**Background**

A railway operator's research group studies how travellers take to a talking guide in busy station halls. It needs a guide kiosk robot: a talking bust with an animated face and a moving head, standing in a counter. It builds ten a year for its own trials.

**Goals**

- The head turns at least 60° to each side, at 150°/s. It nods 15° up and down and leans 8° to each side.
- Face and gaze can be read from the front and both sides in 300 lx of hall light.
- It converses with a person at the counter in 70 dB of noise, and sees faces between 1.2 and 1.7 m above the floor.
- Those who can't hear or speak can read and touch their way, at 0.85 to 1.15 m above the floor.

**Constraints**

- It fits a circle of 1,050 mm, is at most 1.65 m high and weighs at most 90 kg.
- It stands free; most stations forbid drilling the floor.
- Whatever invites a hand bears 500 N of leaning, and whatever invites a foot 800 N. It must not tip when a person of 800 N stands on it and hangs back, with the weight 750 mm from its middle.
- A 50 N push on the head breaks nothing. A finger at the moving head's edge feels at most 30 N.
- Supply is 230 V through a standard C13 lead, 150 W. Metal within reach is earthed, and staff can stop all motion without relying on software.
- Floors are mopped and drinks are spilt on it.
- Staff service it from behind, under lock.
- Parts and labour stay under €15,000 each.
- The maker is an exhibition workshop. There is no money for moulds, and two people assemble it without lifting gear.

**Design reasoning**

**1. The hanging person sizes the base.** The brief's worst case is 800 N acting 750 mm from the middle. On the drum's own edge, 393 mm out, that asks 800 × (0.750 − 0.393) = 286 N m. With its ballast inside the drum the kiosk weighs 71 kg and holds 299 N m towards the front, but only 274 N m at the sides and 248 N m at the back. So the ballast plate reaches out past the plinth, and the kiosk stands on the plate's edge, 498 mm out. That asks 800 × 0.252 = 202 N m. My mass estimate is 75 kg, and a heavy build may reach 84 kg. With the centre of mass an estimated 23 mm behind the middle, the lighter one holds 75 × 9.81 × 0.475 = 349 N m even at the back.

**2. A round drum, because people pull from every side.** A square cabinet that fills the 1,050 mm circle has 742 mm sides, so it tips over an edge only 371 mm out. A round foot of 1,000 mm gives 498 mm on every side, and a drum of 800 mm on it leaves room for rails. Nine printed nylon shoes under the plate's edge keep it 25 mm off a mopped floor, with gaps at the back for air and drained water. Sealing polyurethane keeps water on the plate out of the plinth's plywood.

**3. Ballast that is also the foot.** The 5 mm steel plate is a rim in front and full behind: 0.58 m² × 0.005 m × 7,850 kg/m³ ≈ 23 kg. A full disc weighs 8 kg more, which takes a heavy build to 92 kg. The shoes lie 100 mm outside the plinth. If all of 800 + 75 × 9.81 = 1,536 N comes down on 400 mm of the edge, the plate sees 154 N m on a section modulus of 1,670 mm³, or 92 MPa. Six bolts hold it to the base, and it is primed with zinc under its paint. Two holes at the back take M10 anchors where a station allows them.

**4. Rails that spare the wood.** Both rails are 25 × 2 mm stainless tube on a 460 mm radius, which leaves 47 mm for a hand.
- Foot rail: its front posts are 432 mm apart. As a simple beam, 800 × 432 / 4 = 86 N m, on a section modulus of 770 mm³, gives 112 MPa.
- Hand rail: 500 N gives 70 MPa in the same way. It has only two posts, so a long steel plate inside the wall takes each post's moment.
- Steel bushes carry the bolts' clamping force, since plywood would creep under it.

**5. A top that bends one way only.** A doubly curved top needs a mould. This one is level at 994 mm in front and then follows a single 750 mm arc up to the back, so 6 mm bending plywood can form it. The touch screen lies in the low part, between 998 and 1,029 mm high. Wall, hood and door are bent plywood too, over 18 mm routed formers and ribs. This choice serves the price most.

**6. A face lit from inside.** A flat display loses its gaze from the side. A mechanical face needs many small drives, which the price won't bear. I project the face onto a translucent resin mask, so eyes and lips are only light.
- Laid level behind the face, the projector leaves at most about 135 mm of throw. Standing upright under a mirror, it gets about 190 mm.
- If a quarter of its 165 lm gets through about 0.03 m² of mask, that is some 1,400 lm/m² against 300 lx from the hall.
- A black shroud keeps stray light from the vents and warm air from the mask.

**7. Tilt and roll meet in the neck ball.** Pan is lowest, so the neck cone turns with the head. Tilt and roll cross at the ball's centre, so the gaps stay even. All three axes use the same 12 V servo: 0.5 N m rated, 2.4 N m peak.
- Tilt: take a 0.7 kg head, 100 mm up and 25 mm out. At 18° it asks 6.9 × (0.100 × sin 18° + 0.025) = 0.39 N m.
- Roll: 6.9 × 0.100 × sin 10° = 0.12 N m.
- Pan: about 0.01 kg m² × 31 rad/s² = 0.3 N m, to reach 180°/s in 0.1 s.
- Fingers: the head's edges pass 56 mm from the centre. The peak torque there would press with 43 N. A current limit of 0.8 N m gives 14 N, and the head's weight may add 7 N.

**8. Bearings carry the head, and the pan servo only turns it.** A 50 N push at mid-head acts about 166 mm above the upper pan bearing. With the two 6805 bearings 21 mm apart, the lower one sees about 400 N and the upper one 450 N. Metal stops at 78° pan, 20° tilt and 12° roll protect the leads and the head's edges. Yoke, gimbal and fork are milled aluminium, since they hold bearing seats and threads.

**9. One chest for speaking, hearing and seeing.** Speakers, microphones and camera sit on one baffle. Foam gaskets close each sound path against a pierced panel, so the microphones hear the hall and not the inside of the torso. The panel carries no lead and lifts off its magnets once a security screw between them is out. The camera is 1,146 mm high and looks 20° up. At 570 mm, even ±33° of its field covers about 1,010 to 1,900 mm.

**10. Leads that flex only in their slack.** Servo bus, projector supply and video share one 6 mm sleeve through the neck. It is held under the bridge and again on the cone, and the loop between is the pan's slack. Bows above it serve tilt and roll, so no plug is flexed.

**11. A well that overflows forwards.** The bust stands in a well with a drain and hose to the floor. If the drain blocks, water runs over the front lip at 4.7 mm. The bust stands on 6 mm spacers, and the cable collar is 15 mm high. The hatch carries a lid over the bust's plugs, and the lid's rim turns spills away to its ends. Screen and microphone array are sealed into the top.

**12. A stop that needs no software.** A latching button at the back, 1,255 mm high, opens the servos' 12 V by its own contact. Rails and ballast are earthed through one stud.

**Making ten without a mould**
- Formers, ribs, floors: 18 mm plywood, routed, with relieved corners so that square parts seat.
- Drum skins and top: bending plywood, cut and glued on forms, then painted.
- Torso, neck covers, skull, small housings: PA12, powder-printed and painted; splits follow the assembly.
- Mask: printed resin, 1.5 mm, sanded on both faces so that no layers show.
- Ballast, brackets, plates: laser-cut, and folded where needed.
- Hub, pins, bushes: turned.
- Bought: servos, bearings, projector, computer, screen, adapters, locks, stop button.

**Closing the drum from the inside out**
1. Bolt base to ballast and feet; glue up formers and ribs; add plinth and shoes.
2. Bolt on the foot rails and fit the shelf's equipment while the skeleton is open.
3. Close the wall round it and bolt on the hand rail.
4. Build the hood with well, top and screen; set it on two dowels.
5. Build the bust: base, pan drive, lower shell, chest, neck, optics, upper shell, skull, mask.
6. Bolt the bust in from below, connect it through the hand hole, fit the hatch and hang the door.

For service, the rear door opens with one key, the mask pulls off its magnets, and the bust's plugs are behind the hatch.

**How it answers the brief**
- Head movement: met, ±75° pan, ±18° tilt, ±10° roll. Pan is set for 180°/s; to be tested.
- Face in 300 lx, and talk in 70 dB: to be tested.
- Faces from 1.2 to 1.7 m: met, about 1.01 to 1.90 m.
- Touch height: met, 998 to 1,029 mm.
- Size: met, 945 mm across the rails, 1,000 mm over the shoes, and about 1,465 mm high. The foot's edge is 30 mm high and stands 28 mm outside the foot rail; whether people trip on it is to be tested.
- Mass: met, 75 kg estimated, 84 kg if heavy.
- Leaning and standing: to be tested. The tubes hold, at 70 and 112 MPa against a yield of about 205 MPa, but the posts, the ballast plate's bolts and their joints in the plywood decide. The top and its touch screen invite a hand too, and what 500 N does to them has to be worked out.
- Tipping: met, 349 against 202 N m at the back, where it holds least. That counts on the shoes. The levelling feet reach only 350 mm out at the back, on the line between two of them, where the kiosk holds 75 × 9.81 × 0.327 = 241 N m against 800 × 0.400 = 320 N m, and would rock until a shoe lands. So wherever feet are wound down, the gap under the shoes beside them must be packed. A level pull on the hand rail slides the kiosk at about 260 N. That falls short of 500 N if the leaning is level, and more grip would only let it tip: a push of 349 / 0.994 = 351 N on the front edge of its top tips it backwards. A backward pull on the top's rear edge, 1,448 mm high, does so at 349 / 1.448 = 241 N, before it slips. This stays open: I ask the buyer whether the kiosk may slide or tip at such forces, or may only stand where it can be anchored. How early the nylon shoes slip on station floors is to be tested.
- 50 N on the head: to be tested, as it drives the gears back to the stops.
- Finger force: about 21 N in a slow squeeze; a blow from the moving head is to be tested.
- Standing free, C13 inlet: met.
- Stop: met for driven motion. There are no brakes, so whether the head then sinks is to be tested.
- Earthing: missed in part. Rails and ballast are earthed; the door's hinges and locks are not, nor is the aluminium head fork, whose front cheek shows under the chin. Earth leads, flexible at door and neck, must join them to the stud. It has to be worked out where a lug sits on hinges whose screws end in tee nuts, and how the lead takes the door's swing of 170°.
- 150 W: met in running; 95 W of loads at about 80% efficiency draw about 120 W. Should the servos' current limit fail, a stall of all three adds 36 W and draws about 165 W. The controller opens their power switch on a stall.
- Spills and mopping: to be tested.
- Locked service from behind: met for the counter. The gap of about 39 mm behind the bust would let a hand down to its plugs and controls, so the hatch's lid covers both. Whether a finger still gets at them under the lid's cheeks, 21 mm above the well's floor, is to be tested. Missed in part for the chest panel, which a security screw locks, but in front. Missed for the mask, which only magnets hold, in front: a lock that its thin resin bears has to be worked out. I ask the buyer whether staff may open both from the front.
- No moulds: met by bent wood and printed shells. Two people: not shown. The ballast plate is 23 kg, and hood and bust lift on separately, but the hood has yet to be weighed.
- €15,000: not costed. Bent plywood, one servo type and a projected face serve it.

**Two things missing before release**
The model below has neither the earth leads for door and head fork nor a lock for the mask. It can't be released without them.

design.py (build123d, millimetres) builds the pieces and their assembly, and ends with product, the parts list, where each made piece names the folder of its shop programs. Its other words: bodies: what moves as one, the first standing still; joins: how the copies of a body hold; joints: a tree, each at 0 in the pose drawn; cables: drawn only; order: each copy with the way it comes from, and how far; show: about six seconds of the product at work; carries: the load of its use; yearly: how many are made in a year; spec: the ratings, loads, sizes and flows of such a product; drives: what moves each axis. Part 1 of 4:

FILE: design.py
"""Station guide kiosk: a bust with a projected face and a three-axis neck, in a round counter."""

import functools
import math
from bisect import bisect
from itertools import accumulate

from build123d import *


# ---------------------------------------------------------------- sizes of the counter
# Angles round the drum run from the front toward +x.
DRUM_R, WALL_T = 400, 6
LINING_R = DRUM_R - WALL_T
GLUE, EDGE_BREAK, BUSH_EDGE = 0.1, 0.5, 0.3
PLINTH_Z, PLINTH_T = 30.1, 12  # it stands on the ballast plate, in a bead of sealant
SHOE_A, SHOE_HALF_A = [-135, -90, -54, -18, 18, 54, 90, 135, 180], 17.9  # air enters by the gaps at the back
SHOE_W, SHOE_LIP = 9, (3, 4)  # how far they reach in under the ballast plate; the lip round its edge: thickness, height
WALL_Z, SEAM_Z, SEAM_GAP = 113, 906, 2

RIM_Z, RAMP_Y, RAMP_R, RAMP_T = 994, -295, 750, 6  # the top is level as far as RAMP_Y, then one arc
RAMP_GAP = 1  # the narrowest place of the filled seams round the top
INLAY_T = 2
INLAY_EDGE = [(0, -256), (131, -220), (206, -156), (259, -58), (270, 20), (260, 100), (235, 170), (197, 225), (127, 291), (62, 328), (0, 339)]
WELL_Y, WELL_R, WELL_T, WELL_FLOOR_Z = 143, 160, 6, 1046
HAND_HOLE_W, HAND_HOLE_Z = 160, (1064, 1144)  # from the service door to the bust's plugs and controls
HAND_HOLE_R, HATCH_T, HATCH_PLAY, HATCH_SEAL_W, HATCH_LAP = 15, 2.5, 0.5, 8, (28, 13)  # its hatch laps it at the ends, and above and below
HATCH_SCREW_A, HATCH_SEAT, HATCH_GRIP = 37, (12, 5), (5, 14)  # angle from the back; the screws' bosses and the grip: width, height
PORT_LID, PORT_LID_GAP = (66, 2.5, 3), 2  # the hatch's lid over the bust's plugs: half width, thickness, rim; and its distance from the bust
SCREEN_Y, BEZEL_W, BEZEL_L, BEZEL_H, BEZEL_PROUD, BEZEL_FLANGE = -168, 262, 182, 20, 3, 12
SCREEN_W, SCREEN_L, SCREEN_T = 248, 168, 22
SCREEN_RIM_T, SCREEN_SEAL_W = 8, 7  # the screen's rim lies on a gasket in the bezel
FOAM_T, FOAM_SET = 3, 2  # every foam gasket: as cut, and squeezed
PUCK_Y, PUCK_D, PUCK_H = -333, 76, 15
PUCK_COLLAR_D, PUCK_CORD = 86, 3  # the cup's collar, and the O-ring in it
PUCK_GROOVE, PUCK_SEAL_DROP = (2.3, 4), 3.5  # its groove's depth and width, and how far it lies under the top

RAIL_D, RAIL_WALL, RAIL_R = 25, 2, 460
HAND_RAIL_Z, HAND_RAIL_A, HAND_POST_A = 858, 35, 28
FOOT_RAIL_Z, FOOT_RAIL_A = 70, 89.6
HAND_POSTS, FOOT_POST_A = [-HAND_POST_A, HAND_POST_A], [-83, -HAND_POST_A, HAND_POST_A, 83]
HAND_POST_AT, FOOT_POST_AT = [(a, HAND_RAIL_Z) for a in HAND_POSTS], [(a, FOOT_RAIL_Z) for a in FOOT_POST_A]
POST_D, POST_THREAD, POST_DRILL, ROSE_D, ROSE_T = 16, 15, 20, 28, 5
HAND_BUSH_HOLE, FOOT_BUSH_HOLE, BUSH_PLAY, POST_BOLT_D = 20, 12, 0.2, 9  # the rails' bolts clamp steel bushes, and not the wood
RAIL_PLATE, RAIL_PLATE_UP, RAIL_PLATE_SCREWS, RAIL_BACKING_H = (30, 110, 6), 28, (-48, -72), 120  # heights from the rail's bolt
WASHER_D, WASHER_T, TEE_NUT_D = 24, 2, 5
CAP_T, CAP_D, CAP_L, CAP_CHAMFER = 2, RAIL_D - 2 * RAIL_WALL - 0.2, 6, 0.8

PLY, SLOT_PLAY, RELIEF_R = 18, 0.2, 4.2  # the plywood skeleton
FORMER_R, PLINTH_FORMER_R, RING_R = LINING_R - GLUE, LINING_R - PLINTH_T - GLUE, 310
RIB_A, RIB_R, HALVING_R = [-140, -90, -40, 40, 90, 140], 324, 359
BASE_Z, SHELF_Z = 30, 500
BACKING_A, BACKING_T, BACKING_H = 37, 12, 60
HOOD_SCREW_R, HOOD_SCREW_A, HOOD_SCREW_HEAD = 345, [-170, -55, 55, 170], 8
HOOD_DOWEL, HOOD_DOWEL_A, HOOD_DOWEL_HOLE = (8, 30), [-102, 102], 8.1
HOOD_Z = SEAM_Z + PLY
LONG_RIB_X, SHORT_RIB_X, TENON = 178, 310, 60
TENON_Y = {LONG_RIB_X: (-200, 200), SHORT_RIB_X: (0,)}
BEARER_Y, BEARER_L, BEARER_TENON_X = [WELL_Y - 92, WELL_Y + 92], 280, 90
CABLE_SLOT_Y, CABLE_SLOT = WELL_Y + 128, (90, 30)
CABLE_WAY, UPSTAND_H, UPSTAND_LAP = (80, 18), 15, 3  # the cables leave the well over a collar that stands higher than its front lip
GROMMET, GROMMET_SLIT, GROMMET_SEAT, GROMMET_LEAD = (88, 26, 8), 0.5, (84, 22, 7), 1.5  # a split plug of foam closes it: as cut, and its seat
DRAIN_D, DRAIN_BORE, DRAIN_TAIL, HOSE_HOLE = 12, 8, (10, 20), 18  # a hose leads what is spilt in the well to the floor
DRAIN_AT, SHELF_DRAIN_AT, BASE_DRAIN_AT = (-125, WELL_Y), (-240, 80), (-185, 70)
BALLAST_R, BALLAST_RIM, BALLAST_Y, BALLAST_T, BALLAST_CORNER = 497, 166, 25, 5, 20  # a rim in front, and full behind BALLAST_Y
BALLAST_BOLT_R, BALLAST_BOLT_A = 353, [-126, -54, 0, 54, 126, 180]
EARTH_R, EARTH_A, EARTH_WAY, LUG_T, LUG_TAIL, STAR_T = 250, 105, 76, 0.8, 12, 0.6  # the earth stud and its cable lugs
FOOT_R, FEET, FOOT_STUD, FOOT_WAY = 357, 8, 50, 26  # wound down where the floor falls away, and locked, through the ring former; the shoes beside them are then packed
ANCHOR_R, ANCHOR_A, ANCHOR_D = 280, [-135, 135], 11  # for M10 floor anchors, where a site asks for them
CLIP_D, CLIP_T, CLIP_W, CLIP_REACH, CORD_CLIP_AT = 7, 1.2, 10, 11, (356, 330)  # P-clips; the mains cord's is on a rib
AIR_D, FAN_PITCH, FAN_Y, GRILLE_W, GRILLE_T = 116, 105, -170, 120, 1  # 120 mm fan pattern
SHELF_CABLE_AT, SHELF_CABLE_D = (230, 170), 50
STRIP_AT, ROUTER_AT, ADAPTER_AT = (0, 190), (-190, -70), [(-60, 30), (90, 30)]  # the power strip hangs under the shelf, sockets down
STRIP, ROUTER, ADAPTER = (280, 52, 40), (110, 80, 26), (58, 140, 32)
STRAP_T, STRAP_W, STRAP_PITCH = 1, 30, 84
VESA, BRACKET_T, BRACKET_W, BRACKET_LEGS, BRACKET_FOOT = 75, 1.5, 110, (-55, 72), 24  # VESA 75
DOOR_A, DOOR_GAP_A, DOOR_TOP, DOOR_LAP = 145, 0.3, 1180, 15  # the service door fills the back
DOOR_RIB_Z, DOOR_RIB_A, DOOR_RIB_W = [140, 470, 800, 1140], 32, 36
HINGE_Z, HINGE_L, HINGE_PITCH, LEAF_BOLT, KNUCKLE_R = [220, 650, 1090], 60, 36, 14, 4
LOCK_A, LOCK_Z, LOCK_PITCH, LOCK_THROW = 211, [200, 1090], 44, 20  # one key locks both free corners
STOP_BUTTON_A, STOP_BUTTON_Z, STOP_BUTTON_D, STOP_BUTTON_L = 157, 1255, 22, 40  # on the hood's back, in reach from beside the counter
INLET_A, INLET_Z, INLET_PITCH, INLET_CUT = 122, 220, 64, (28, 48)  # IEC 60320 C14 module
VENTS, VENT_L, VENT_W, VENT_PITCH, DOOR_VENT_Z, HOOD_VENT_Z = (3, 7), 60, 5, (75, 15), 205, 1290  # too narrow for a finger

# ---------------------------------------------------------------- sizes of the torso
# Heights run from the bust's underside, x and y from the pan axis.
BUST_LIFT, SPACER_D, SPACER_BORE, SPACER_SPIGOT = 6, 16, 7, (10, PLY)  # the bolts clamp the spigots, which are faced to suit the plywood
BUST_Z = WELL_FLOOR_Z + BUST_LIFT
SHELL_T, SEAM = 2.5, 0.4
RING_H, WAIST_Z, COLLAR_Z, NECK_Z = 10, 66, 152, 206
TORSO_Y = -6
TORSO_ROWS = [  # height, half width, half depth, middle
    (-4, 106, 91, TORSO_Y), (0, 112, 97, TORSO_Y), (10, 122, 107, TORSO_Y), (21, 128, 113, TORSO_Y), (39, 133, 118, TORSO_Y),
    (64, 135, 120, TORSO_Y), (82, 134, 119, TORSO_Y), (99, 131, 116, TORSO_Y), (112, 127, 112, TORSO_Y), (119, 123, 108, TORSO_Y),
    (124, 117, 104, TORSO_Y), (138, 96, 90, -3), (COLLAR_Z, 75, 75, 0), (157, 67, 69, 1)]
PANEL_W, PANEL_H, PANEL_R, PANEL_Z = 202, 84, 31, 64
PANEL_PLAY, PANEL_LEDGE = 0.4, 3  # the chest panel lies on a ledge
WINDOW_W, WINDOW_H, WINDOW_R = 70, 21, 3  # it runs up to the panel's edge
NOTCH_X, NOTCH_W, NOTCH_Z = 53, 3.5, (13, 26)  # they run through the ledge, so that a blade gets behind the chest panel
HUB_TOP = COLLAR_Z + 1
CONE_T, CONE_RIM_A, CONE_FOOT_D, COLLAR_D = 2, 11, 147.5, 150
CONE_ROWS = [(HUB_TOP, 74.5, 0, 0), (160, 67.5, 0, 1.5), (170, 61.5, 0.4, 4.5), (182, 57.8, 1, 8),
             (196.2, 56.2, 1.9, CONE_RIM_A)]  # height, radius, middle, lean
BALL_R, BALL_T, BALL_GAP = 55, 1.6, 1.2
BALL_WINDOW_W, BALL_WINDOW_Z = 56, -21
BALL_TOP, BALL_NOTCH_W, BALL_NOTCH_Z = 18, 40, 13  # the notch is for the fork's rear cheek

PLATE, PLATE_T, FLOOR_OPENING = (108, 93), 3, (104, 89)  # half width, half depth
MOUNT_AT = [(-84, TORSO_Y), (84, TORSO_Y), (0, TORSO_Y - 62), (0, TORSO_Y + 62)]
LOWER_BOSS_AT = [(x, TORSO_Y + y) for x in (-90, 90) for y in (-26, 26)]
UPPER_POST_AT = [(x, TORSO_Y + y) for x in (-68, 68) for y in (-58, 58)]
SPACER_AT = MOUNT_AT + UPPER_POST_AT
PC_W, PC_Z, PC_AT = 102, 10, [(x, TORSO_Y + y) for x in (-47.5, 47.5) for y in (-45, 45)]  # 4 x 4 inch board
BRIDGE_T, BRIDGE_X, BRIDGE_FOOT_X, BRIDGE_W, BRIDGE_TOP = 2, 58, 76, 90, 112
BRIDGE_SCREW_AT = [(x, TORSO_Y + y) for x in (-69, 69) for y in (-32, 32)]
BOARD_T, BOARD_CORNER, STANDOFF_L = 1.6, 2, 8
MAIN_BOARD, MAIN_BOARD_Z, MAIN_BOARD_HOLES = (88, 76), 62, [(x, y) for x in (-39, 39) for y in (-33, 33)]
MAIN_PLUGS = {"supply": (37, -17), "computer": (37, 0), "controls": (38, 17), "stop": (24.5, 31), "pan": (13.5, 32), "neck": (2, 32), "link": (-9.5, 32),
              "speakers": (-22, 32), "line": (-38, 14), "ring": (-38, -14), "head": (2, -32), "fans": (-12, -32)}
STOP_PLUG_PEGS = (4.5, 1.96, 1.27)  # Micro-Fit 43650-0215: its pegs' holes to each side of its pins, behind them, and across
PORT_PLUGS = {"supply": (-21, -11), "network": (0, -13), "usb": (20, -13)}
PORT_BOARD, PORT_BOARD_AT, PORT_BOARD_HOLES = (76, 36), (0, 74, 38), [(x, y) for x in (-34, 34) for y in (-14, 13)]
BAY_W, BAY_Y, BAY_Z, CONTROL_X, CONTROL_Z = 120, 95, (35, 61), 49, 48  # the rear port bay
PORTS = [(-21, 11, 16), (-3, 17.5, 15), (19, 16, 9)]  # supply (Mini-Fit, 9 A, latching), RJ45, USB-A: place, width, height
PORT_PEGS = [(-21, 12.4, 3), (-8.7, 11.35, 3.2), (2.7, 11.35, 3.2)]  # holes for the sockets' pegs
STOP_SOCKET_AT, STOP_SOCKET_L = (34, BAY_Y, 54), 12  # M8 socket to IEC 61076-2-104
BUST_LEADS = {"supply": (PORTS[0][0], 4), "network": (PORTS[1][0], 5), "usb": (PORTS[2][0], 4), "stop": (STOP_SOCKET_AT[0] - 2, 5)}  # place in the grommet, size
COOLER_W, COOLER_T, COOLER_PITCH = 40, 10, 32  # 40 mm fans, in head and torso
EXHAUST_X, EXHAUST_Y, EXHAUST_Z, EXHAUST_SLOTS = 20.5, 93, 86, (15, 5.4, 32, 3)  # two fans; their slots: number, pitch, length, width
BAFFLE_Y, BAFFLE_T, BAFFLE_FOOT_AT = -86.5, 2.5, [(-20, -80), (20, -80)]
SPEAKER_X, SPEAKER_Z, SPEAKER_W, SPEAKER_PITCH = 44, 55, 56, 44
SOUND_D, SOUND_WALL, SOUND_HOLE, SOUND_PITCH, SOUND_RINGS = 47, 2.5, 3, 4.2, 5  # the closed way from each speaker to its holes
MIC_D, MIC_L, MIC_BOSS, MIC_WAY = 6, 5, 10, 3.5
PANEL_POST_Z, MIC_X, MIC_Y = [36, 62], 88, -87.5
CAMERA_AT, CAMERA_A = (0, -122, 94), 20
CAMERA_L, CAMERA_D, CAMERA_PITCH, CAMERA_POST_D, CAMERA_WAY = 20, 14, 26, 5.5, 14
READER_AT, READER_PITCH = (0, -72, 112), 38
HARNESS_Y, HARNESS_D, HARNESS_GRIP = 33, 6, 5.5  # the neck's three leads run in one sleeve, which a clip under the bridge and a tie in the neck squeeze

# ---------------------------------------------------------------- sizes of the neck
# From here on, places are measured from the centre of the neck, where the three axes meet.
SERVO_W, SERVO_T, SERVO_NOSE, SERVO_TAIL = 28.5, 34, 11.25, 35.25  # X-series bus servo
HORN_D, HORN_T, HORN_PCD, HORN_BOSS = 20.5, 2, 16, 8
HORN_HOLES = [(HORN_PCD / 2 * math.cos(a), HORN_PCD / 2 * math.sin(a)) for a in (math.pi / 4 * k for k in (1, 3, 5, 7))]
SIDE_HOLES, TAIL_HOLES, HOLE_ROWS = (4, 28), (-8, 8), (-6, 6)
ROLL_SERVO_Y = -(SERVO_NOSE + 0.5 + SERVO_T / 2)
GIMBAL_T, GIMBAL_REACH, GIMBAL_EAR, BALL_SCREW_X = 5, 40, (-8, 33), 12.5
GIMBAL_X, GIMBAL_Y = -(SERVO_T / 2 + GIMBAL_T), SERVO_TAIL + GIMBAL_T
STOP_PIN, STOP_PIN_SEAT, TILT_PIN_R, ROLL_PIN_R = (6, 12), 5.98, 34, 31  # pins in yoke and fork that run in notches of the gimbal
TILT_STOP, ROLL_STOP, TILT_NOTCH_Z, TILT_HORN_Y, ROLL_NOTCH_Z = 20, 12, (-36, -25), (22, 28), 26  # the stops lie 2 degrees past each range
IDLER_GAP, IDLER_CHEEK, IDLER_M, IDLER_PITCH = 2.25, 6, 4, 0.7
IDLER_THREAD = GIMBAL_T - 0.5  # the pin seats on its shoulder, and its tip stays clear of the tilt servo
IDLER_HEAD, IDLER_RELIEF, IDLER_CHAMFER, IDLER_SLOT = (10, 2), (3, 1.2), 0.4, 1
IDLER_BEARING, PAN_BEARING = (8, 16, 5), (25, 37, 7)  # 688 and 6805: bore, outside, width
PAN_SPAN, PAN_SHOULDERS = 21, (28, 33)  # from one pan bearing to the other; what bears on their inner and outer rings
PRESS, SLIP = 0.015, 0.02  # seats N7, the pan journal m5; the idler journals slip in, with low-strength retaining compound
MAGNET_SEAT = (6.3, 3)  # for discs of 6 x 3
YOKE_W, YOKE_CHEEK, YOKE_REACH, YOKE_BASE, YOKE_EAR = 22, 3, 41, 8, 5
YOKE_DOWEL_X, YOKE_SCREW_Y = 36.5, 6.5
DOWEL_L, DOWEL_DROP, DOWEL_SEAT = 12, 3.5, 2.98
STOP_D, STOP_L, STOP_SEAT, STOP_BORES = 12, 29, 19.5, (5.5, 9)  # the dowels meet this post 3 degrees past the pan's range
FORK_W, FORK_CHEEK, FORK_Z, FORK_TOP = 20, 3, 39, 44
FORK_SCREW_X, FRAME_SCREW_Y, CHASSIS_SCREW_Y = 5.5, -10, (7, 33)
NECK_BASE_X, NECK_BASE_Y, NECK_BASE_T, NECK_BASE_WALL, NECK_BASE_DROP = 44, (-43, 28), 6, 5, 15
NECK_BASE_SCREW_AT = [(x, y) for x in (-38, 38) for y in (-36, 23)]
PAN_FLOAT, PAN_SCREW_HOLE = 0.5, 3  # the pan servo finds its place on the hub before its screws are tightened
BOSS_D, BOSS_TOP, RETAINER_T, RETAINER_BORE, RETAINER_PCD = 50, 31, 1.5, 34, 43.5  # heights from the bridge's top
HUB_D, HUB_T, HUB_NECK, HUB_BORE, HUB_FLOOR, HUB_WAY = 82, 5, PAN_SHOULDERS[0], 20.4, 3, 27
CONE_PILOT, CONE_PLAY = (4, 3), 0.15  # a lug under each arm centres the neck cone on the hub
CONE_ARM_A, CONE_SCREW_R, CONE_ARM_W, CONE_ARM_T, CONE_SKIRT = [-130, 0, 130], 33, 16, 5, 5
TIE_W, TIE_T, TIE_HEAD, SADDLE_H, SADDLE_T, SADDLE_EYE = 2.5, 1, (4.5, 3.5), 7, 3, (1.8, 3.2)  # cable ties, and the saddles that they are threaded through
HARNESS_TIE_Y, HARNESS_TIE_A = 50, 35  # on the neck cone; it leans, and aims the leads under the neck ball's edge
BUS_TIE_AT, HEAD_TIE_AT, BRANCH_GRIP = (-29, 27, 5), (38, 24), 2.8  # on neck ball and mask frame; a branch is 3 across

# ---------------------------------------------------------------- sizes of the head
# Its rows stand on the plane of the jaw, which leans down toward the chin.
JAW_A, JAW_V = 10, 2
SKULL_T, MASK_T, FRAME_INSET = 1.8, 1.5, (2.1, 8)
HEAD_ROWS = [  # level, front, back, half width, widest line, taper toward the chin
    (-2, 84, -61, 59, 0, 0.16), (2, 95, -62, 60, 0, 0.16), (8, 103, -65, 61, 0, 0.14), (17, 106, -71, 63, 0, 0.08), (29, 105, -85, 67, -3, 0),
    (41, 105, -97, 71, -7, -0.06), (53, 105, -106, 75, -12, -0.1), (73, 101, -116, 80, -19, -0.16), (90, 93, -121, 83, -24, -0.2),
    (106, 86, -122, 85, -27, -0.22), (123, 84, -120, 85, -28, -0.2), (143, 84, -113, 82, -27, -0.16), (165, 71, -99, 72, -23, -0.1),
    (187, 49, -71, 51, -16, 0), (198, 24, -45, 29, -12, 0), (202, 4, -25, 12, -10, 0), (202.8, -6, -15, 4, -10, 0)]
NOSE_ROWS = [(66, 0, 14), (72, 1, 14), (77, 8, 14), (83, 18, 14), (89, 22, 13), (97, 19, 12), (107, 12, 11), (122, 3, 11),
             (135, 0, 11)]  # level, height, half width
FACE_FORMS = [  # across, level, half width, half height, rise
    (29, 111, 17, 15, -7), (33, 104, 12, 7, 3), (32, 133, 22, 10, 2), (46, 80, 20, 20, 3), (15, 81, 6, 7, 5),
    (0, 52, 22, 7, 3), (0, 41, 18, 5, 2), (0, 29, 20, 5, -1), (0, 15, 20, 10, 1)]
MASK_EDGE = [(-16, -25), (-11, 6), (-8, 34), (-9, 68), (-14, 102), (-24, 138), (-38, 168), (-57, 192), (-76, 211)]  # y, z
THROAT = (64, 61)  # the opening under the chin: half width, half depth
MAGNET_AT = [(side * x, y, z) for x, y, z in ((55, -13, 34), (69, -30, 140)) for side in (-1, 1)]
CHASSIS_T, CHASSIS_Y, CHASSIS_X, CHASSIS_FOOT_X, CHASSIS_TOP, LIGHT_WAY = 3, 45, 45, 32, 142, (31, 126)
PROJECTOR, PROJECTOR_Z, PROJECTOR_SCREW_X, LENS_Y = (60, 28, 54), 50, 25, 29
COOLER_Z, SINK_H, SINK_BASE, FIN_T, FINS = 78, 18, 3, 1.3, 7  # thermal paste lies on both faces of the chassis
DUCT_T, AIR_SLOT, AIR_PITCH, HEAD_AIR = 1.5, 3, 5.5, [(COOLER_Z, 34, 6), (124, 50, 7)]  # slots for air in and out: height, length, number
MIRROR, MIRROR_Z, MIRROR_A, HOLDER_SCREW_AT = (70, 64, 2), 165, 33, [(-22, 119), (22, 119)]
HOLDER_T, MIRROR_BOND, MIRROR_PAD_D, MIRROR_PAD_R = 2.5, 1, 5, 25  # three pads place the mirror and keep a gap for its elastic bond
SKULL_POST_AT = [(x, z) for x in (-38, 38) for z in (70, 132)]
EAR_X, EAR_Y, EAR_Z, EAR_D = 58, 11, 37, 9  # a sunk screw in each side of the skull
CROWN_AT, CROWN_A, CROWN_D = (27, -38, 187), 25, 7  # and two in its crown: the right one's seat, lean and recess
SHROUD_T, SHROUD_Y = 1, 14

PAN_RANGE, TILT_RANGE, ROLL_RANGE = [-75, 75], [-18, 18], [-10, 10]


# ---------------------------------------------------------------- helpers
LOW = (Align.CENTER, Align.CENTER, Align.MIN)
HIGH = (Align.CENTER, Align.CENTER, Align.MAX)
X, Y, Z = Vector(1, 0, 0), Vector(0, 1, 0), Vector(0, 0, 1)


def sin(a):
    return math.sin(math.radians(a))


def cos(a):
    return math.cos(math.radians(a))


def polar(r, a, z=0):
    return Vector(r * sin(a), -r * cos(a), z)


def facing(at, way):
    """A place at a point, with its z along a direction."""
    return Plane(origin=at, z_dir=way).location


def block(x, y, z, mode=Mode.ADD):
    """A box between three pairs of limits."""
    with Locations((min(x), min(y), min(z))):
        return Box(abs(x[1] - x[0]), abs(y[1] - y[0]), abs(z[1] - z[0]), align=Align.MIN, mode=mode)


def rods(points, way, d, length, mode=Mode.ADD):
    """Round bosses that run from each point along a direction."""
    with Locations(*[facing(p, way) for p in points]):
        return Cylinder(d / 2, length, align=LOW, mode=mode)


def holes(points, way, d, depth):
    return rods(points, way, d, depth, Mode.SUBTRACT)


def lead_in(at, way, d, size=0.4):
    """A chamfer at the mouth of a bore."""
    with Locations(facing(at, way)):
        Cone(d / 2 + size, d / 2, size, align=LOW, mode=Mode.SUBTRACT)


def between(rows, at, keys=None):
    """The row at a place, on curves that pass through the given rows and never overshoot them."""
    keys = keys or [r[0] for r in rows]
    rates = [[(v - u) / (t - s) for u, v in zip(a, b)] for a, b, s, t in zip(rows, rows[1:], keys, keys[1:])]
    slopes = [rates[0], *([2 * p * q / (p + q) if p * q > 0 else 0 for p, q in zip(a, b)] for a, b in zip(rates, rates[1:])), rates[-1]]
    k = min(max(bisect(keys, at) - 1, 0), len(rows) - 2)
    h = keys[k + 1] - keys[k]
    t = min(max((at - keys[k]) / h, 0), 1)
    return [(1 + 2 * t) * (1 - t) ** 2 * a + t * (1 - t) ** 2 * h * p + t * t * (3 - 2 * t) * b + t * t * (t - 1) * h * q
            for a, b, p, q in zip(rows[k], rows[k + 1], slopes[k], slopes[k + 1])]


def even(rows, count, column):
    """Rows at even steps along the outline that one column draws."""
    run = [0, *accumulate(math.hypot(b[0] - a[0], b[column] - a[column]) for a, b in zip(rows, rows[1:]))]
    return [between(rows, run[-1] * k / (count - 1), run) for k in range(count)]


def skin(rings, inset=0):
    """A smooth solid through rings of points, or through the rings that lie so far inside them."""
    wires = []
    for j, ring in enumerate(rings):
        below, above = rings[max(j - 1, 0)], rings[min(j + 1, len(rings) - 1)]
        points = [p - (ring[(i + 1) % len(ring)] - ring[i - 1]).cross(above[i] - below[i]).normalized() * inset for i, p in enumerate(ring)]
        if j in (0, len(rings) - 1):
            points = [Vector(p.X, p.Y, sum(q.Z for q in points) / len(points)) for p in points]
        wires.append(Wire([Edge.make_spline(points, periodic=True, parameters=list(range(len(points) + 1)))]))
    return Solid.make_loft(wires)


@functools.cache
def torso_body(inset=0):
    turns = [360 * k / 24 for k in range(24)]
    return skin([[Vector(-a * sin(t), y + b * cos(t), z) for t in turns] for z, a, b, y in even(TORSO_ROWS, 30, 1)], inset)


def face_rise(x, level):
    """How far nose, brows, cheeks, lips and chin stand out from the plain egg of the head."""
    _, height, half = between(NOSE_ROWS, level)
    forms = sum(rise * math.exp(-((abs(x) - across) / w) ** 2 - ((level - v) / h) ** 2) for across, v, w, h, rise in FACE_FORMS)
    return height * math.exp(-(x / half) ** 2) + forms


@functools.cache
def head_body(inset=0, face=True):
    turns = [t - 36 * sin(t) for t in (360 * k / 48 - 180 for k in range(48))]  # closer together on the face
    rings = []
    for level, front, back, half, widest, taper in even(HEAD_ROWS, 58 if face else 30, 1):
        ring = []
        for t in turns:
            ahead = max(cos(t), 0)
            x = half * sin(t) * (1 - taper * ahead**2)
            u = widest + (front - back) / 2 * cos(t) + ((front + back) / 2 - widest) * cos(t) ** 2
            ring.append(Vector(x, -u - face * ahead * face_rise(x, level), level))
        rings.append(ring)
    return skin(rings, inset).rotate(Axis.X, JAW_A)


def ahead_of_seam(shift):
    """All that lies in front of the mask's edge, moved back by shift."""
    with BuildPart() as side:
        with BuildSketch(Plane.YZ):
            with BuildLine():
                edge = [(y + shift, z) for y, z in MASK_EDGE]
                Spline(*edge)
                Polyline(edge[-1], (-160, edge[-1][1]), (-160, -60), (edge[0][0], -60), edge[0])
            make_face()
        extrude(amount=120, both=True)
    return side.part


def under_jaw(lift=0):
    """All that lies below the head's lower edge, which arches over each side of the neck."""
    with BuildPart() as under:
        with BuildSketch(Plane.YZ):
            with BuildLine():
                edge = [(y, JAW_V + lift + y * sin(JAW_A) / cos(JAW_A) + arch)
                        for y, arch in ((-150, 0), (-95, 0), (-55, 0.5), (-10, 5), (30, 3.5), (62, 0), (130, 0))]
                Spline(*edge)
                Polyline(edge[-1], (edge[-1][0], -70), (edge[0][0], -70), edge[0])
            make_face()
        extrude(amount=120, both=True)
    return under.part


def ramp_z(y, depth=0):
    """The height of the counter's top at y, or of the layer so far under it."""
    return RIM_Z + RAMP_R - math.sqrt((RAMP_R + depth) ** 2 - max(y - RAMP_Y, 0) ** 2)


def under_ramp(depth=0):
    """The room from the seam up to the counter's top, or up to the layer so far under it."""
    reach = DRUM_R + 10
    with BuildPart() as room:
        with BuildSketch(Plane.YZ):
            with BuildLine():
                ThreePointArc(*[(y, ramp_z(y, depth)) for y in (RAMP_Y, 0, reach)])
                Polyline((reach, ramp_z(reach, depth)), (reach, SEAM_Z - 20), (-reach, SEAM_Z - 20), (-reach, RIM_Z - depth), (RAMP_Y, RIM_Z - depth))
            make_face()
        extrude(amount=reach, both=True)
    return room.part


def bent_face(radius, start, end, z0, z1, y=0):
    """Part of an upright cylinder, from one angle round to another."""
    arc = Edge.make_three_point_arc(*[polar(radius, a, z0) + Y * y for a in (start, (start + end) / 2, end)])
    return Face.extrude(arc, Z * (z1 - z0))


def thickened(face, t, way):
    """A bent sheet that grows from a face toward one side; its edges are square to it."""
    return Solid.thicken(face, t if face.normal_at().dot(way) > 0 else -t)


def strip(line, t, radius):
    """The section of a bent strip, about its centre line."""
    with BuildSketch() as section:
        with BuildLine():
            FilletPolyline(*line, radius=radius + t / 2)
        trace(line_width=t)
    return section.sketch


def square(pitch):
    return [(x, y) for x in (-pitch / 2, pitch / 2) for y in (-pitch / 2, pitch / 2)]


def radial(r, a, z, way=1):
    """A place on the drum with its z outward (or inward) and its y up."""
    return Plane(polar(r, a, z), x_dir=polar(way, a + 90), z_dir=polar(way, a)).location


def wall_holes(places, d):
    with Locations(*[radial(DRUM_R - 20, a, z) for a, z in places]):
        Cylinder(d / 2, 30, align=LOW, mode=Mode.SUBTRACT)


def vents(z):
    """The room that a field of slots takes in the drum's back."""
    with BuildPart() as slots:
        with BuildSketch(Plane(radial(DRUM_R - 30, 180, z))):
            with GridLocations(*VENT_PITCH, *VENTS):
                SlotOverall(VENT_L, VENT_W)
        extrude(amount=40)
    return slots.part


def reliefs(corners):
    """Dog bones that let a router clear inside corners; each is a corner and the way into the opening."""
    reach = (RELIEF_R - 0.4) / math.sqrt(2)
    with Locations(*[(x + reach * dx, y + reach * dy) for x, y, dx, dy in corners]):
        Circle(RELIEF_R, mode=Mode.SUBTRACT)


def mortise(w, h):
    with BuildSketch() as opening:
        Rectangle(w + SLOT_PLAY, h + SLOT_PLAY)
        reach = (RELIEF_R - 0.4) / math.sqrt(2)
        with GridLocations(w + SLOT_PLAY - 2 * reach, h + SLOT_PLAY - 2 * reach, 2, 2):
            Circle(RELIEF_R)
    return opening.sketch


def former(radius):
    """A disc with a halving slot for each rib."""
    depth = DRUM_R - HALVING_R
    with BuildSketch() as disc:
        Circle(radius)
        for a in RIB_A:
            with Locations(Pos(polar(HALVING_R + depth / 2, a)) * Rot(0, 0, a)):
                add(mortise(PLY, depth - SLOT_PLAY), mode=Mode.SUBTRACT)
    return disc.sketch


# ---------------------------------------------------------------- the counter's skeleton
FOOT_AT = [polar(FOOT_R, 360 * (k + 0.5) / FEET) for k in range(FEET)]
ANCHOR_AT = [polar(ANCHOR_R, a) for a in ANCHOR_A]
EARTH_AT = polar(EARTH_R, EARTH_A)
BALLAST_BOLT_AT = [polar(BALLAST_BOLT_R, a) for a in BALLAST_BOLT_A]
HOOD_SCREW_AT = [polar(HOOD_SCREW_R, a) for a in HOOD_SCREW_A]
HOOD_DOWEL_AT = [polar(HOOD_SCREW_R, a) for a in HOOD_DOWEL_A]
RAIL_SCREW_AT = [(a, HAND_RAIL_Z + z) for a in HAND_POSTS for z in RAIL_PLATE_SCREWS]
SHELF_SCREW_AT = [(STRIP_AT[0] + x * (STRIP[0] / 2 + 10), STRIP_AT[1]) for x in (-1, 1)] + [(ROUTER_AT[0] + x * (ROUTER[0] / 2 + 10), ROUTER_AT[1])
                                                                                            for x in (-1, 1)]
STRAP_SCREW_AT = [(x + side * STRAP_PITCH / 2, y) for x, y in ADAPTER_AT for side in (-1, 1)]
FAN_SCREW_AT = [(x, FAN_Y + y) for x, y in square(FAN_PITCH)]
BRACKET_SCREW_AT = [(x, SCREEN_Y + y + math.copysign(BRACKET_FOOT - 8, y)) for x in (-40, 40) for y in BRACKET_LEGS]
PILOT = 3


def make_ballast_plate():
    """The counter stands on its edge, so far out that nobody who hangs on a rail tips it."""
    with BuildSketch() as opening:
        Circle(BALLAST_R - BALLAST_RIM)
        split(bisect_by=Plane((0, BALLAST_Y, 0), z_dir=-Y))
        Circle(GRILLE_W / 2)
        fillet(opening.vertices().filter_by(lambda v: abs(v.Y - BALLAST_Y) < 0.01), BALLAST_CORNER)
    with BuildPart() as plate:
        with BuildSketch():
            Circle(BALLAST_R)
            add(opening.sketch, mode=Mode.SUBTRACT)
        extrude(amount=BALLAST_T)
        holes([BASE_DRAIN_AT], Z, HOSE_HOLE, BALLAST_T)
        holes(ANCHOR_AT, Z, ANCHOR_D, BALLAST_T)
        chamfer(plate.faces().filter_by(Plane.XY).edges(), EDGE_BREAK)
        holes(FOOT_AT, Z, 10, BALLAST_T)
        holes(BALLAST_BOLT_AT, Z, 8, BALLAST_T)
        holes([EARTH_AT], Z, 5, BALLAST_T)
    return plate.part


def make_base_former():
    with BuildPart() as base:
        extrude(former(PLINTH_FORMER_R), amount=PLY)
        holes([(0, 0)], Z, AIR_D, PLY)
        holes(square(FAN_PITCH), Z, PILOT, PLY)
        holes(FOOT_AT + ANCHOR_AT, Z, FOOT_WAY, PLY)
        holes([BASE_DRAIN_AT], Z, HOSE_HOLE, PLY)
        holes(BALLAST_BOLT_AT, Z, 9, PLY)
        holes([EARTH_AT], Z, EARTH_WAY, PLY)
    return base.part


def make_ring_former():
    with BuildPart() as ring:
        extrude(former(FORMER_R), amount=PLY)
        holes([(0, 0)], Z, 2 * RING_R, PLY)
        holes(FOOT_AT, Z, FOOT_WAY, PLY)
        holes(HOOD_DOWEL_AT, Z, HOOD_DOWEL_HOLE, PLY)
        with Locations(*[p + Z * PLY for p in HOOD_SCREW_AT]):
            CounterSinkHole(2.25, HOOD_SCREW_HEAD / 2, counter_sink_angle=90)
    return ring.part


def make_shelf():
    with BuildPart() as shelf:
        extrude(former(FORMER_R), amount=PLY)
        holes([(0, FAN_Y)], Z, AIR_D, PLY)
        holes([SHELF_CABLE_AT], Z, SHELF_CABLE_D, PLY)
        holes([SHELF_DRAIN_AT], Z, HOSE_HOLE, PLY)
        holes(FAN_SCREW_AT + SHELF_SCREW_AT + STRAP_SCREW_AT, Z, PILOT, PLY)
    return shelf.part


def make_rib():
    """Drawn lying flat: x is the radius in the drum, y the height."""
    outer, foot = FORMER_R - GLUE, PLINTH_FORMER_R - GLUE
    low, high = BASE_Z + PLY, SEAM_Z - PLY
    with BuildPart() as rib:
        with BuildSketch():
            Polygon((HALVING_R, BASE_Z), (foot, BASE_Z), (foot, WALL_Z + GLUE), (outer, WALL_Z + GLUE), (outer, SEAM_Z), (HALVING_R, SEAM_Z),
                    (HALVING_R, high), (RIB_R, high), (RIB_R, low), (HALVING_R, low), align=None)
            with Locations(*[(HALVING_R - 30, z + PLY / 2) for z in (WALL_Z, SHELF_Z)]):
                add(mortise(60 - SLOT_PLAY, PLY), mode=Mode.SUBTRACT)
            reliefs([(HALVING_R, low, -1, -1), (HALVING_R, high, -1, 1), (foot, WALL_Z + GLUE, 1, -1)])
        extrude(amount=PLY)
        holes([CORD_CLIP_AT], Z, PILOT, PLY)
    return rib.part


def make_rail_backing():
    with BuildPart() as backing:
        add(thickened(bent_face(LINING_R, -BACKING_A, BACKING_A, SEAM_Z - PLY - RAIL_BACKING_H, SEAM_Z - PLY), BACKING_T, Y))
        wall_holes(HAND_POST_AT, HAND_BUSH_HOLE)
        wall_holes(RAIL_SCREW_AT, PILOT)
    return backing.part


def make_door_head():
    """Backs the hood's two butt joints, and is the stop for the top of the door."""
    with BuildPart() as head:
        add(thickened(bent_face(FORMER_R, 180 - BACKING_A, 180 + BACKING_A, DOOR_TOP - DOOR_LAP, DOOR_TOP - DOOR_LAP + BACKING_H), BACKING_T, -Y))
    return head.part


DOOR_RIB_R = FORMER_R - DOOR_RIB_W


def make_door_rib():
    """The door's skin is glued to four of these on the form, and they keep its curve."""
    with BuildPart() as rib:
        with BuildSketch():
            Circle(FORMER_R)
            Circle(DOOR_RIB_R, mode=Mode.SUBTRACT)
            Polygon((0, 0), *[tuple(polar(2 * DRUM_R, 180 + side * DOOR_RIB_A))[:2] for side in (-1, 1)], align=None, mode=Mode.INTERSECT)
        extrude(amount=PLY)
    return rib.part


def make_hood_floor():
    with BuildPart() as floor:
        with BuildSketch():
            Circle(FORMER_R)
            with Locations((0, WELL_Y + TORSO_Y)):
                RectangleRounded(200, 142, 55, mode=Mode.SUBTRACT)
            with Locations((0, SCREEN_Y + 12)):
                RectangleRounded(BRACKET_W, 104, 10, mode=Mode.SUBTRACT)
            with Locations((0, CABLE_SLOT_Y + 8)):
                SlotOverall(*CABLE_SLOT, mode=Mode.SUBTRACT)
            with Locations(*[(side * x, y) for x, rows in TENON_Y.items() for y in rows for side in (-1, 1)]):
                add(mortise(PLY, TENON), mode=Mode.SUBTRACT)
            with Locations(*[(side * BEARER_TENON_X, y) for y in BEARER_Y for side in (-1, 1)]):
                add(mortise(TENON, PLY), mode=Mode.SUBTRACT)
        extrude(amount=PLY)
        holes(HOOD_SCREW_AT + BRACKET_SCREW_AT, Z, PILOT, PLY)
        holes(HOOD_DOWEL_AT, Z, HOOD_DOWEL_HOLE, PLY)
        holes([DRAIN_AT], Z, HOSE_HOLE, PLY)
    return floor.part


def tenons(places):
    with Locations(*[(at, -PLY / 2) for at in places]):
        Rectangle(TENON, PLY)
    reliefs([(at + side * TENON / 2, 0, side, -1) for at in places for side in (-1, 1)])


def hood_rib(x, back_r):
    """A rib under the ramp, drawn lying flat: x is the counter's y, y the height over the hood's floor."""
    front, back = [round(math.sqrt(r**2 - (x + PLY / 2) ** 2)) - 2 for r in (FORMER_R, back_r)]
    crest = [(y, ramp_z(y, RAMP_T + GLUE) - HOOD_Z) for y in (-front, max(RAMP_Y, -front), 0, back)]
    with BuildPart() as rib:
        with BuildSketch():
            with BuildLine():
                ThreePointArc(*crest[1:])
                Polyline(*dict.fromkeys([crest[3], (back, 0), (-front, 0), *crest[:2]]))
            make_face()
            tenons(TENON_Y[x])
        extrude(amount=PLY)
    return rib.part


def make_long_hood_rib():
    return hood_rib(LONG_RIB_X, DOOR_RIB_R - 3)


def make_short_hood_rib():
    return hood_rib(SHORT_RIB_X, FORMER_R)


def make_bearer():
    with BuildPart() as bearer:
        with BuildSketch():
            Rectangle(BEARER_L, WELL_FLOOR_Z - PLY - HOOD_Z, align=(Align.CENTER, Align.MIN))
            tenons((-BEARER_TENON_X, BEARER_TENON_X))
            with Locations((0, 40)):
                SlotOverall(100, 36, mode=Mode.SUBTRACT)
        extrude(amount=PLY)
    return bearer.part


def make_well_floor():
    with BuildPart() as floor:
        with BuildSketch():
            Circle(WELL_R - WELL_T - GLUE)
            with Locations((0, CABLE_SLOT_Y - WELL_Y)):
                SlotOverall(*CABLE_SLOT, mode=Mode.SUBTRACT)
        extrude(amount=PLY)
        holes(SPACER_AT, Z, SPACER_SPIGOT[0] + GLUE, PLY)
        holes([(DRAIN_AT[0], DRAIN_AT[1] - WELL_Y)], Z, DRAIN_D + GLUE, PLY)
    return floor.part


def make_cable_collar():
    """Sealed into the well's floor, which is z = 0. The plugs pass through it before the grommet is pressed into its mouth."""
    with BuildPart() as collar:
        with BuildSketch():
            SlotOverall(*[v - 4 * GLUE for v in CABLE_SLOT])
        extrude(amount=-PLY)
        with BuildSketch():
            SlotOverall(*[v + 2 * UPSTAND_LAP for v in CABLE_SLOT])
        extrude(amount=UPSTAND_H)
        with BuildSketch():
            SlotOverall(*CABLE_WAY)
        extrude(amount=PLY, both=True, mode=Mode.SUBTRACT)
        with BuildSketch(Plane.XY.offset(UPSTAND_H)):
            SlotOverall(*GROMMET_SEAT[:2])
        extrude(amount=-GROMMET_SEAT[2], mode=Mode.SUBTRACT)
        chamfer(collar.edges().group_by(Axis.Z)[-1], GROMMET_LEAD)
    return collar.part


def make_cable_grommet():
    """The bust's four leads are laid in through its slit, which the collar squeezes shut. It stands proud of the collar, so that no pool forms."""
    with BuildPart() as grommet:
        with BuildSketch():
            SlotOverall(*GROMMET[:2])
            for x, d in BUST_LEADS.values():
                with Locations((x, 0)):
                    Circle(d / 2, mode=Mode.SUBTRACT)
                    Rectangle(GROMMET[0], GROMMET_SLIT, align=(Align.MIN, Align.CENTER), mode=Mode.SUBTRACT)
        extrude(amount=GROMMET[2])
    return grommet.part


def make_drain():
    """Lies flush with the well's floor, which is z = 0."""
    with BuildPart() as drain:
        Cylinder(DRAIN_D / 2, PLY, align=HIGH)
        rods([(0, 0, -PLY)], -Z, DRAIN_D + 8, 2)
        rods([(0, 0, -PLY)], -Z, *DRAIN_TAIL)
        holes([(0, 0)], -Z, DRAIN_BORE, PLY + DRAIN_TAIL[1])
    return drain.part


# ---------------------------------------------------------------- the counter's skin
HINGE_A = DOOR_A + DOOR_GAP_A / 2
LEAF_A = math.degrees(math.atan(LEAF_BOLT / (DRUM_R + KNUCKLE_R)))
HINGE_BOLT_Z = [z + side * HINGE_PITCH / 2 for z in HINGE_Z for side in (-1, 1)]
WALL_BOLT_AT = [(HINGE_A - LEAF_A, z) for z in HINGE_BOLT_Z if z < SEAM_Z] + [(INLET_A, INLET_Z + side * INLET_PITCH / 2) for side in (-1, 1)]
HOOD_BOLT_AT = [(HINGE_A - LEAF_A, z) for z in HINGE_BOLT_Z if z > SEAM_Z]
DOOR_BOLT_AT = [(HINGE_A + LEAF_A, z) for z in HINGE_BOLT_Z]
LOCK_BOLT_AT = [(LOCK_A, z + side * LOCK_PITCH / 2) for z in LOCK_Z for side in (-1, 1)]
DOOR_HOLES = [(DOOR_BOLT_AT, TEE_NUT_D), (LOCK_BOLT_AT, 4.5), ([(LOCK_A, z) for z in LOCK_Z], 19.5)]
STOP_BUTTON_HOLE = ([(STOP_BUTTON_A, STOP_BUTTON_Z)], STOP_BUTTON_D + 0.3)  # IEC 60947-5-1, 22 mm
BUTT_A = 0.01  # half the glue line of a butt joint in the drum


def make_plinth_half():
    with BuildPart() as plinth:
        add(thickened(bent_face(LINING_R, BUTT_A - 90, 90 - BUTT_A, PLINTH_Z, WALL_Z), PLINTH_T, Y))
        wall_holes(FOOT_POST_AT, FOOT_BUSH_HOLE)
    return plinth.part


def make_plinth_shoe():
    """The counter stands on these, out under the ballast plate's edge. They keep it off a wet floor, and a lip locates each round the plate."""
    (lip, height), under = SHOE_LIP, BASE_Z - BALLAST_T
    inside, edge, outside = BALLAST_R - SHOE_W, BALLAST_R + GLUE, BALLAST_R + lip
    with BuildPart() as shoe:
        with BuildSketch(Plane((0, 0, 0), x_dir=polar(1, -SHOE_HALF_A), z_dir=polar(-1, 90 - SHOE_HALF_A))) as section:
            Polygon((inside, 0), (outside, 0), (outside, under + height), (edge, under + height), (edge, under), (inside, under), align=None)
            chamfer([v for v in section.vertices() if v.Y == 0], EDGE_BREAK)
        revolve(axis=Axis.Z, revolution_arc=2 * SHOE_HALF_A)
    return shoe.part


def make_wall():
    with BuildPart() as wall:
        add(thickened(bent_face(LINING_R, -DOOR_A, DOOR_A, WALL_Z, SEAM_Z), WALL_T, -Y))
        wall_holes(HAND_POST_AT, HAND_BUSH_HOLE)
        wall_holes(WALL_BOLT_AT, TEE_NUT_D)
        with Locations(radial(DRUM_R, INLET_A, INLET_Z)):
            Box(*INLET_CUT, 30, mode=Mode.SUBTRACT)
    return wall.part


def make_door():
    face = bent_face(LINING_R, DOOR_A + DOOR_GAP_A, 360 - DOOR_A - DOOR_GAP_A, WALL_Z, DOOR_TOP) - vents(DOOR_VENT_Z)
    with BuildPart() as door:
        add(thickened(face.face(), WALL_T, Y))
        for places, d in DOOR_HOLES:
            wall_holes(places, d)
    return door.part


def hood_face(start, end, z):
    return (bent_face(LINING_R, start + BUTT_A, end - BUTT_A, z + SEAM_GAP, ramp_z(DRUM_R) + 10) & under_ramp()).face()


def make_hood_wall():
    with BuildPart() as hood:
        add(thickened(hood_face(-DOOR_A, DOOR_A, SEAM_Z), WALL_T, -Y))
        wall_holes(HOOD_BOLT_AT, TEE_NUT_D)
    return hood.part


def make_hood_back():
    face = hood_face(DOOR_A, 360 - DOOR_A, DOOR_TOP) - vents(HOOD_VENT_Z)
    with BuildPart() as hood:
        add(thickened(face.face(), WALL_T, Y))
        wall_holes(*STOP_BUTTON_HOLE)
    return hood.part


@functools.cache
def make_ramp():
    """Its edges are square to the sheet, so its upper face stands back where the lower one comes up to hood and well; the seams are filled."""
    shrink, rim = RAMP_R / (RAMP_R + RAMP_T), LINING_R - RAMP_GAP
    middle = RAMP_Y * (1 - shrink)
    half = math.sqrt(rim**2 - middle**2)
    with BuildPart() as plan:
        with BuildSketch(Plane.XY.offset(SEAM_Z)):
            with BuildLine():
                EllipticalCenterArc((0, middle), half, rim * shrink, start_angle=0, arc_size=180)
                ThreePointArc((-half, middle), (0, -rim), (half, middle))
            make_face()
            with Locations((0, WELL_Y - 1.1)):
                Circle(WELL_R + RAMP_GAP + 1.2, mode=Mode.SUBTRACT)
            with Locations((0, SCREEN_Y - 0.2)):
                RectangleRounded(BEZEL_W + 2 * GLUE, BEZEL_L + 0.6, 5, mode=Mode.SUBTRACT)
            with Locations((0, PUCK_Y)):
                Circle(PUCK_COLLAR_D / 2 + 2 * GLUE, mode=Mode.SUBTRACT)
        extrude(amount=600)
    with BuildPart() as ramp:
        for face in under_ramp().faces().filter_by(lambda f: f.normal_at().Z > 0.1):
            add(thickened((face & plan.part).face(), RAMP_T, -Z))
    return ramp.part

def filled_seam(y, inside, outside):
    """Epoxy filler that bonds the ramp's edge to an upright wall over its whole thickness; it is sanded flush and lacquered with the top."""
    with BuildPart() as seam:
        rods([(0, y, SEAM_Z)], Z, 2 * outside, 600)
        holes([(0, y, SEAM_Z)], Z, 2 * inside, 600)
        add(under_ramp(GLUE / 2), mode=Mode.INTERSECT)
        add(under_ramp(RAMP_T - GLUE / 2), mode=Mode.SUBTRACT)
        add(make_ramp(), mode=Mode.SUBTRACT)
    return seam.part


def make_rim_filler():
    return filled_seam(0, LINING_R - 2 * RAMP_T, LINING_R)


def make_well_filler():
    return filled_seam(WELL_Y, WELL_R, WELL_R + 2 * RAMP_T)


def make_inlay():
    """A sheet of green acrylic; its hole stands back a little so that its square edge clears the well."""
    with BuildPart() as plan:
        with BuildSketch(Plane.XY.offset(SEAM_Z)):
            with BuildLine():
                Spline(*INLAY_EDGE, *[(-x, y) for x, y in INLAY_EDGE[-2:0:-1]], periodic=True)
            make_face()
            with Locations((0, WELL_Y + 0.9)):
                Circle(WELL_R + 1.2, mode=Mode.SUBTRACT)
            with Locations((0, SCREEN_Y - 10)):
                RectangleRounded(BEZEL_W + 0.6, BEZEL_L + 22, 5, mode=Mode.SUBTRACT)
            split(bisect_by=Plane((0, INLAY_EDGE[1][1] + 3, 0), z_dir=Y))
        extrude(amount=600)
    with BuildPart() as inlay:
        add(thickened((under_ramp().faces().filter_by(GeomType.CYLINDER)[0] & plan.part).face(), INLAY_T, Z))
    return inlay.part


WELL_SEAM_A = 0.02
WELL = Pos(0, WELL_Y)
HATCH_Z = sum(HAND_HOLE_Z) / 2
HATCH_SCREW_AT = [(180 + side * HATCH_SCREW_A, HATCH_Z) for side in (-1, 1)]


def hand_hole(wider=0, higher=0):
    """The room that the hand hole takes in the back of the well, grown at each edge."""
    with BuildPart() as room:
        with BuildSketch(Plane.XZ.offset(-WELL_Y)):
            with Locations((0, HATCH_Z)):
                RectangleRounded(HAND_HOLE_W + 2 * wider, HAND_HOLE_Z[1] - HAND_HOLE_Z[0] + 2 * higher, HAND_HOLE_R + higher)
        extrude(amount=-2 * WELL_R)
    return room.part


def make_well_wall():
    face = bent_face(WELL_R, WELL_SEAM_A - 180, 180 - WELL_SEAM_A, WELL_FLOOR_Z - PLY, ramp_z(DRUM_R), WELL_Y) & under_ramp(-INLAY_T - 1)
    with BuildPart() as well:
        add(thickened((face - hand_hole()).face(), WELL_T, Y))
        with Locations(*[WELL * radial(WELL_R, a, z) for a, z in HATCH_SCREW_AT]):
            Cylinder(TEE_NUT_D / 2, 4 * WELL_T, mode=Mode.SUBTRACT)
    return well.part


def make_hatch_gasket():
    face = bent_face(WELL_R, 90, 270, WELL_FLOOR_Z, ramp_z(WELL_Y + WELL_R), WELL_Y) & hand_hole(HATCH_SEAL_W, HATCH_SEAL_W)
    with BuildPart() as gasket:
        add(thickened((face.face() - hand_hole()).face(), FOAM_T, Y))
    return gasket.part


def well_patch(inner, outer, wider, higher):
    """What lies between two radii of the well, within the hand hole's grown outline."""
    with BuildPart() as patch:
        rods([(0, WELL_Y, WELL_FLOOR_Z)], Z, 2 * outer, WELL_R)
        holes([(0, WELL_Y, WELL_FLOOR_Z)], Z, 2 * inner, WELL_R)
        add(hand_hole(wider, higher), mode=Mode.INTERSECT)
    return patch.part


def bust_girth(play):
    """The room that the bust takes in the well at its widest, grown by some play."""
    with BuildPart() as room:
        with BuildSketch(Plane((0, WELL_Y + TORSO_Y, WELL_FLOOR_Z))):
            Ellipse(*girth(BAY_Z[1] + 3, -play))
        extrude(amount=WELL_R)
    return room.part


def port_lid():
    """Keeps hands off the bust's plugs and controls. Its rim turns spills away to its ends, and it passes through the hand hole with the hatch."""
    half, t, rim = PORT_LID
    top, deep = BUST_Z + BAY_Z[1] + 3 + t, (WELL_Y, WELL_Y + WELL_R)
    with BuildPart() as tray:
        block((-half, half), deep, (top, top + rim))
        add(bust_girth(PORT_LID_GAP + t), mode=Mode.SUBTRACT)
    with BuildPart() as lid:
        block((-half, half), deep, (HAND_HOLE_Z[0] + 3, top + rim))
        block((t - half, half - t), deep, (HAND_HOLE_Z[0], top - t), Mode.SUBTRACT)
        add(tray.part, mode=Mode.SUBTRACT)
        add(bust_girth(PORT_LID_GAP), mode=Mode.SUBTRACT)
        rods([(0, WELL_Y, WELL_FLOOR_Z)], Z, 2 * (WELL_R - WELL_T + 1), WELL_R, Mode.INTERSECT)
    return lid.part


def make_well_hatch():
    """Taken off from the service door. Its dish fills the hand hole flush with the well, and its rim meets the wall when the gasket is squeezed"""
    flush, seal, (boss, seat), (grip_t, grip_h) = WELL_R - WELL_T, WELL_R + FOAM_SET, HATCH_SEAT, HATCH_GRIP
    side_play = HATCH_PLAY + HAND_HOLE_W / 2 * WELL_T / WELL_R  # the hole's ends are square to the wall
    with BuildPart() as hatch:
        add(well_patch(WELL_R, seal + HATCH_T, *HATCH_LAP))
        add(well_patch(flush, seal, HATCH_SEAL_W + 2, HATCH_SEAL_W + 2), mode=Mode.SUBTRACT)
        add(well_patch(flush, seal, -side_play, -HATCH_PLAY))
        add(well_patch(flush + HATCH_T, 2 * WELL_R, -side_play - HATCH_T, -HATCH_PLAY - HATCH_T), mode=Mode.SUBTRACT)
        add(port_lid())
        block((-grip_t / 2, grip_t / 2), (WELL_Y + flush + 1, WELL_Y + flush + HATCH_T + grip_h), (HAND_HOLE_Z[0] + HAND_HOLE_R, HAND_HOLE_Z[1] - HAND_HOLE_R))
        with Locations(*[WELL * radial(WELL_R, a, z) for a, z in HATCH_SCREW_AT]):
            rods([(0, 0, seat)], -Z, boss, HATCH_T)
            Cylinder(4.5 / 2, 4 * seat, mode=Mode.SUBTRACT)
    return hatch.part


# ---------------------------------------------------------------- rails
def rail(half_angle):
    with BuildPart() as tube:
        with BuildSketch(Plane(polar(RAIL_R, -half_angle), z_dir=polar(1, 90 - half_angle))):
            Circle(RAIL_D / 2)
            Circle(RAIL_D / 2 - RAIL_WALL, mode=Mode.SUBTRACT)
        revolve(axis=Axis.Z, revolution_arc=2 * half_angle)
    return tube.part


def make_hand_rail():
    return rail(HAND_RAIL_A)


def make_foot_rail():
    return rail(FOOT_RAIL_A)


COPE_R = RAIL_D / 2 + 0.05


def rail_post(reach, rose):
    """Tapped M8 at the wall, and coped to the rail, whose centre lies reach away."""
    with BuildPart() as post:
        Cylinder(POST_D / 2, reach, align=LOW)
        if rose:
            Cylinder(ROSE_D / 2, ROSE_T, align=LOW)
            chamfer(post.edges().filter_by(GeomType.CIRCLE).filter_by(lambda e: e.radius > POST_D / 2).sort_by(Axis.Z)[-1], 1)
        holes([(-POST_D, 0, reach)], X, 2 * COPE_R, 2 * POST_D)
        holes([(0, 0)], Z, 8, POST_THREAD)
        holes([(0, 0)], Z, 6.8, POST_DRILL)
    return post.part


def make_hand_rail_post():
    return rail_post(RAIL_R - DRUM_R, True)


def make_foot_rail_post():
    return rail_post(RAIL_R - LINING_R, False)


PLINTH_SEAT_R, BACKING_SEAT_R = LINING_R - PLINTH_T - 0.2, LINING_R - BACKING_T - 0.3  # where a flat washer or plate lies in the curve
HAND_BUSH = (HAND_BUSH_HOLE - BUSH_PLAY, POST_BOLT_D, DRUM_R - BACKING_SEAT_R)  # outside, bore, length; faced to suit the plywood
FOOT_BUSH = (FOOT_BUSH_HOLE - BUSH_PLAY, POST_BOLT_D, LINING_R - PLINTH_SEAT_R)


def bush(outside, bore, length, edge):
    with BuildPart() as part:
        Cylinder(outside / 2, length, align=LOW)
        chamfer(part.edges().filter_by(GeomType.CIRCLE), edge)
        if bore:
            holes([(0, 0)], Z, bore, length)
    return part.part


def make_hand_rail_bush():
    return bush(*HAND_BUSH, BUSH_EDGE)


def make_foot_rail_bush():
    return bush(*FOOT_BUSH, BUSH_EDGE)


def make_rail_plate():
    """Clamped to a hand rail's post through its bush, and screwed to the backing far below, so that it takes the post's moment"""
    width, length, t = RAIL_PLATE
    with BuildPart() as plate:
        with BuildSketch():
            with Locations((0, RAIL_PLATE_UP - length / 2)):
                RectangleRounded(width, length, 4)
        extrude(amount=t)
        holes([(0, 0)], Z, POST_BOLT_D, t)
        holes([(0, z) for z in RAIL_PLATE_SCREWS], Z, 4.5, t)
    return plate.part


def make_rail_cap():
    with BuildPart() as cap:
        Cylinder(RAIL_D / 2, CAP_T, align=LOW)
        Cylinder(CAP_D / 2, CAP_L, align=HIGH)
        chamfer([cap.edges().sort_by(Axis.Z)[k] for k in (0, -1)], CAP_CHAMFER)
    return cap.part


# ---------------------------------------------------------------- screen, microphone and equipment
SCREEN_EDGE_Z = [ramp_z(SCREEN_Y + side * BEZEL_L / 2) + BEZEL_PROUD for side in (-1, 1)]
SCREEN_A = math.degrees(math.atan2(SCREEN_EDGE_Z[1] - SCREEN_EDGE_Z[0], BEZEL_L))
GLASS = Pos(0, SCREEN_Y, sum(SCREEN_EDGE_Z) / 2) * Rot(SCREEN_A, 0, 0)
SCREEN_WAY = [v - 1 - 2 * SCREEN_SEAL_W for v in (SCREEN_W, SCREEN_L)]
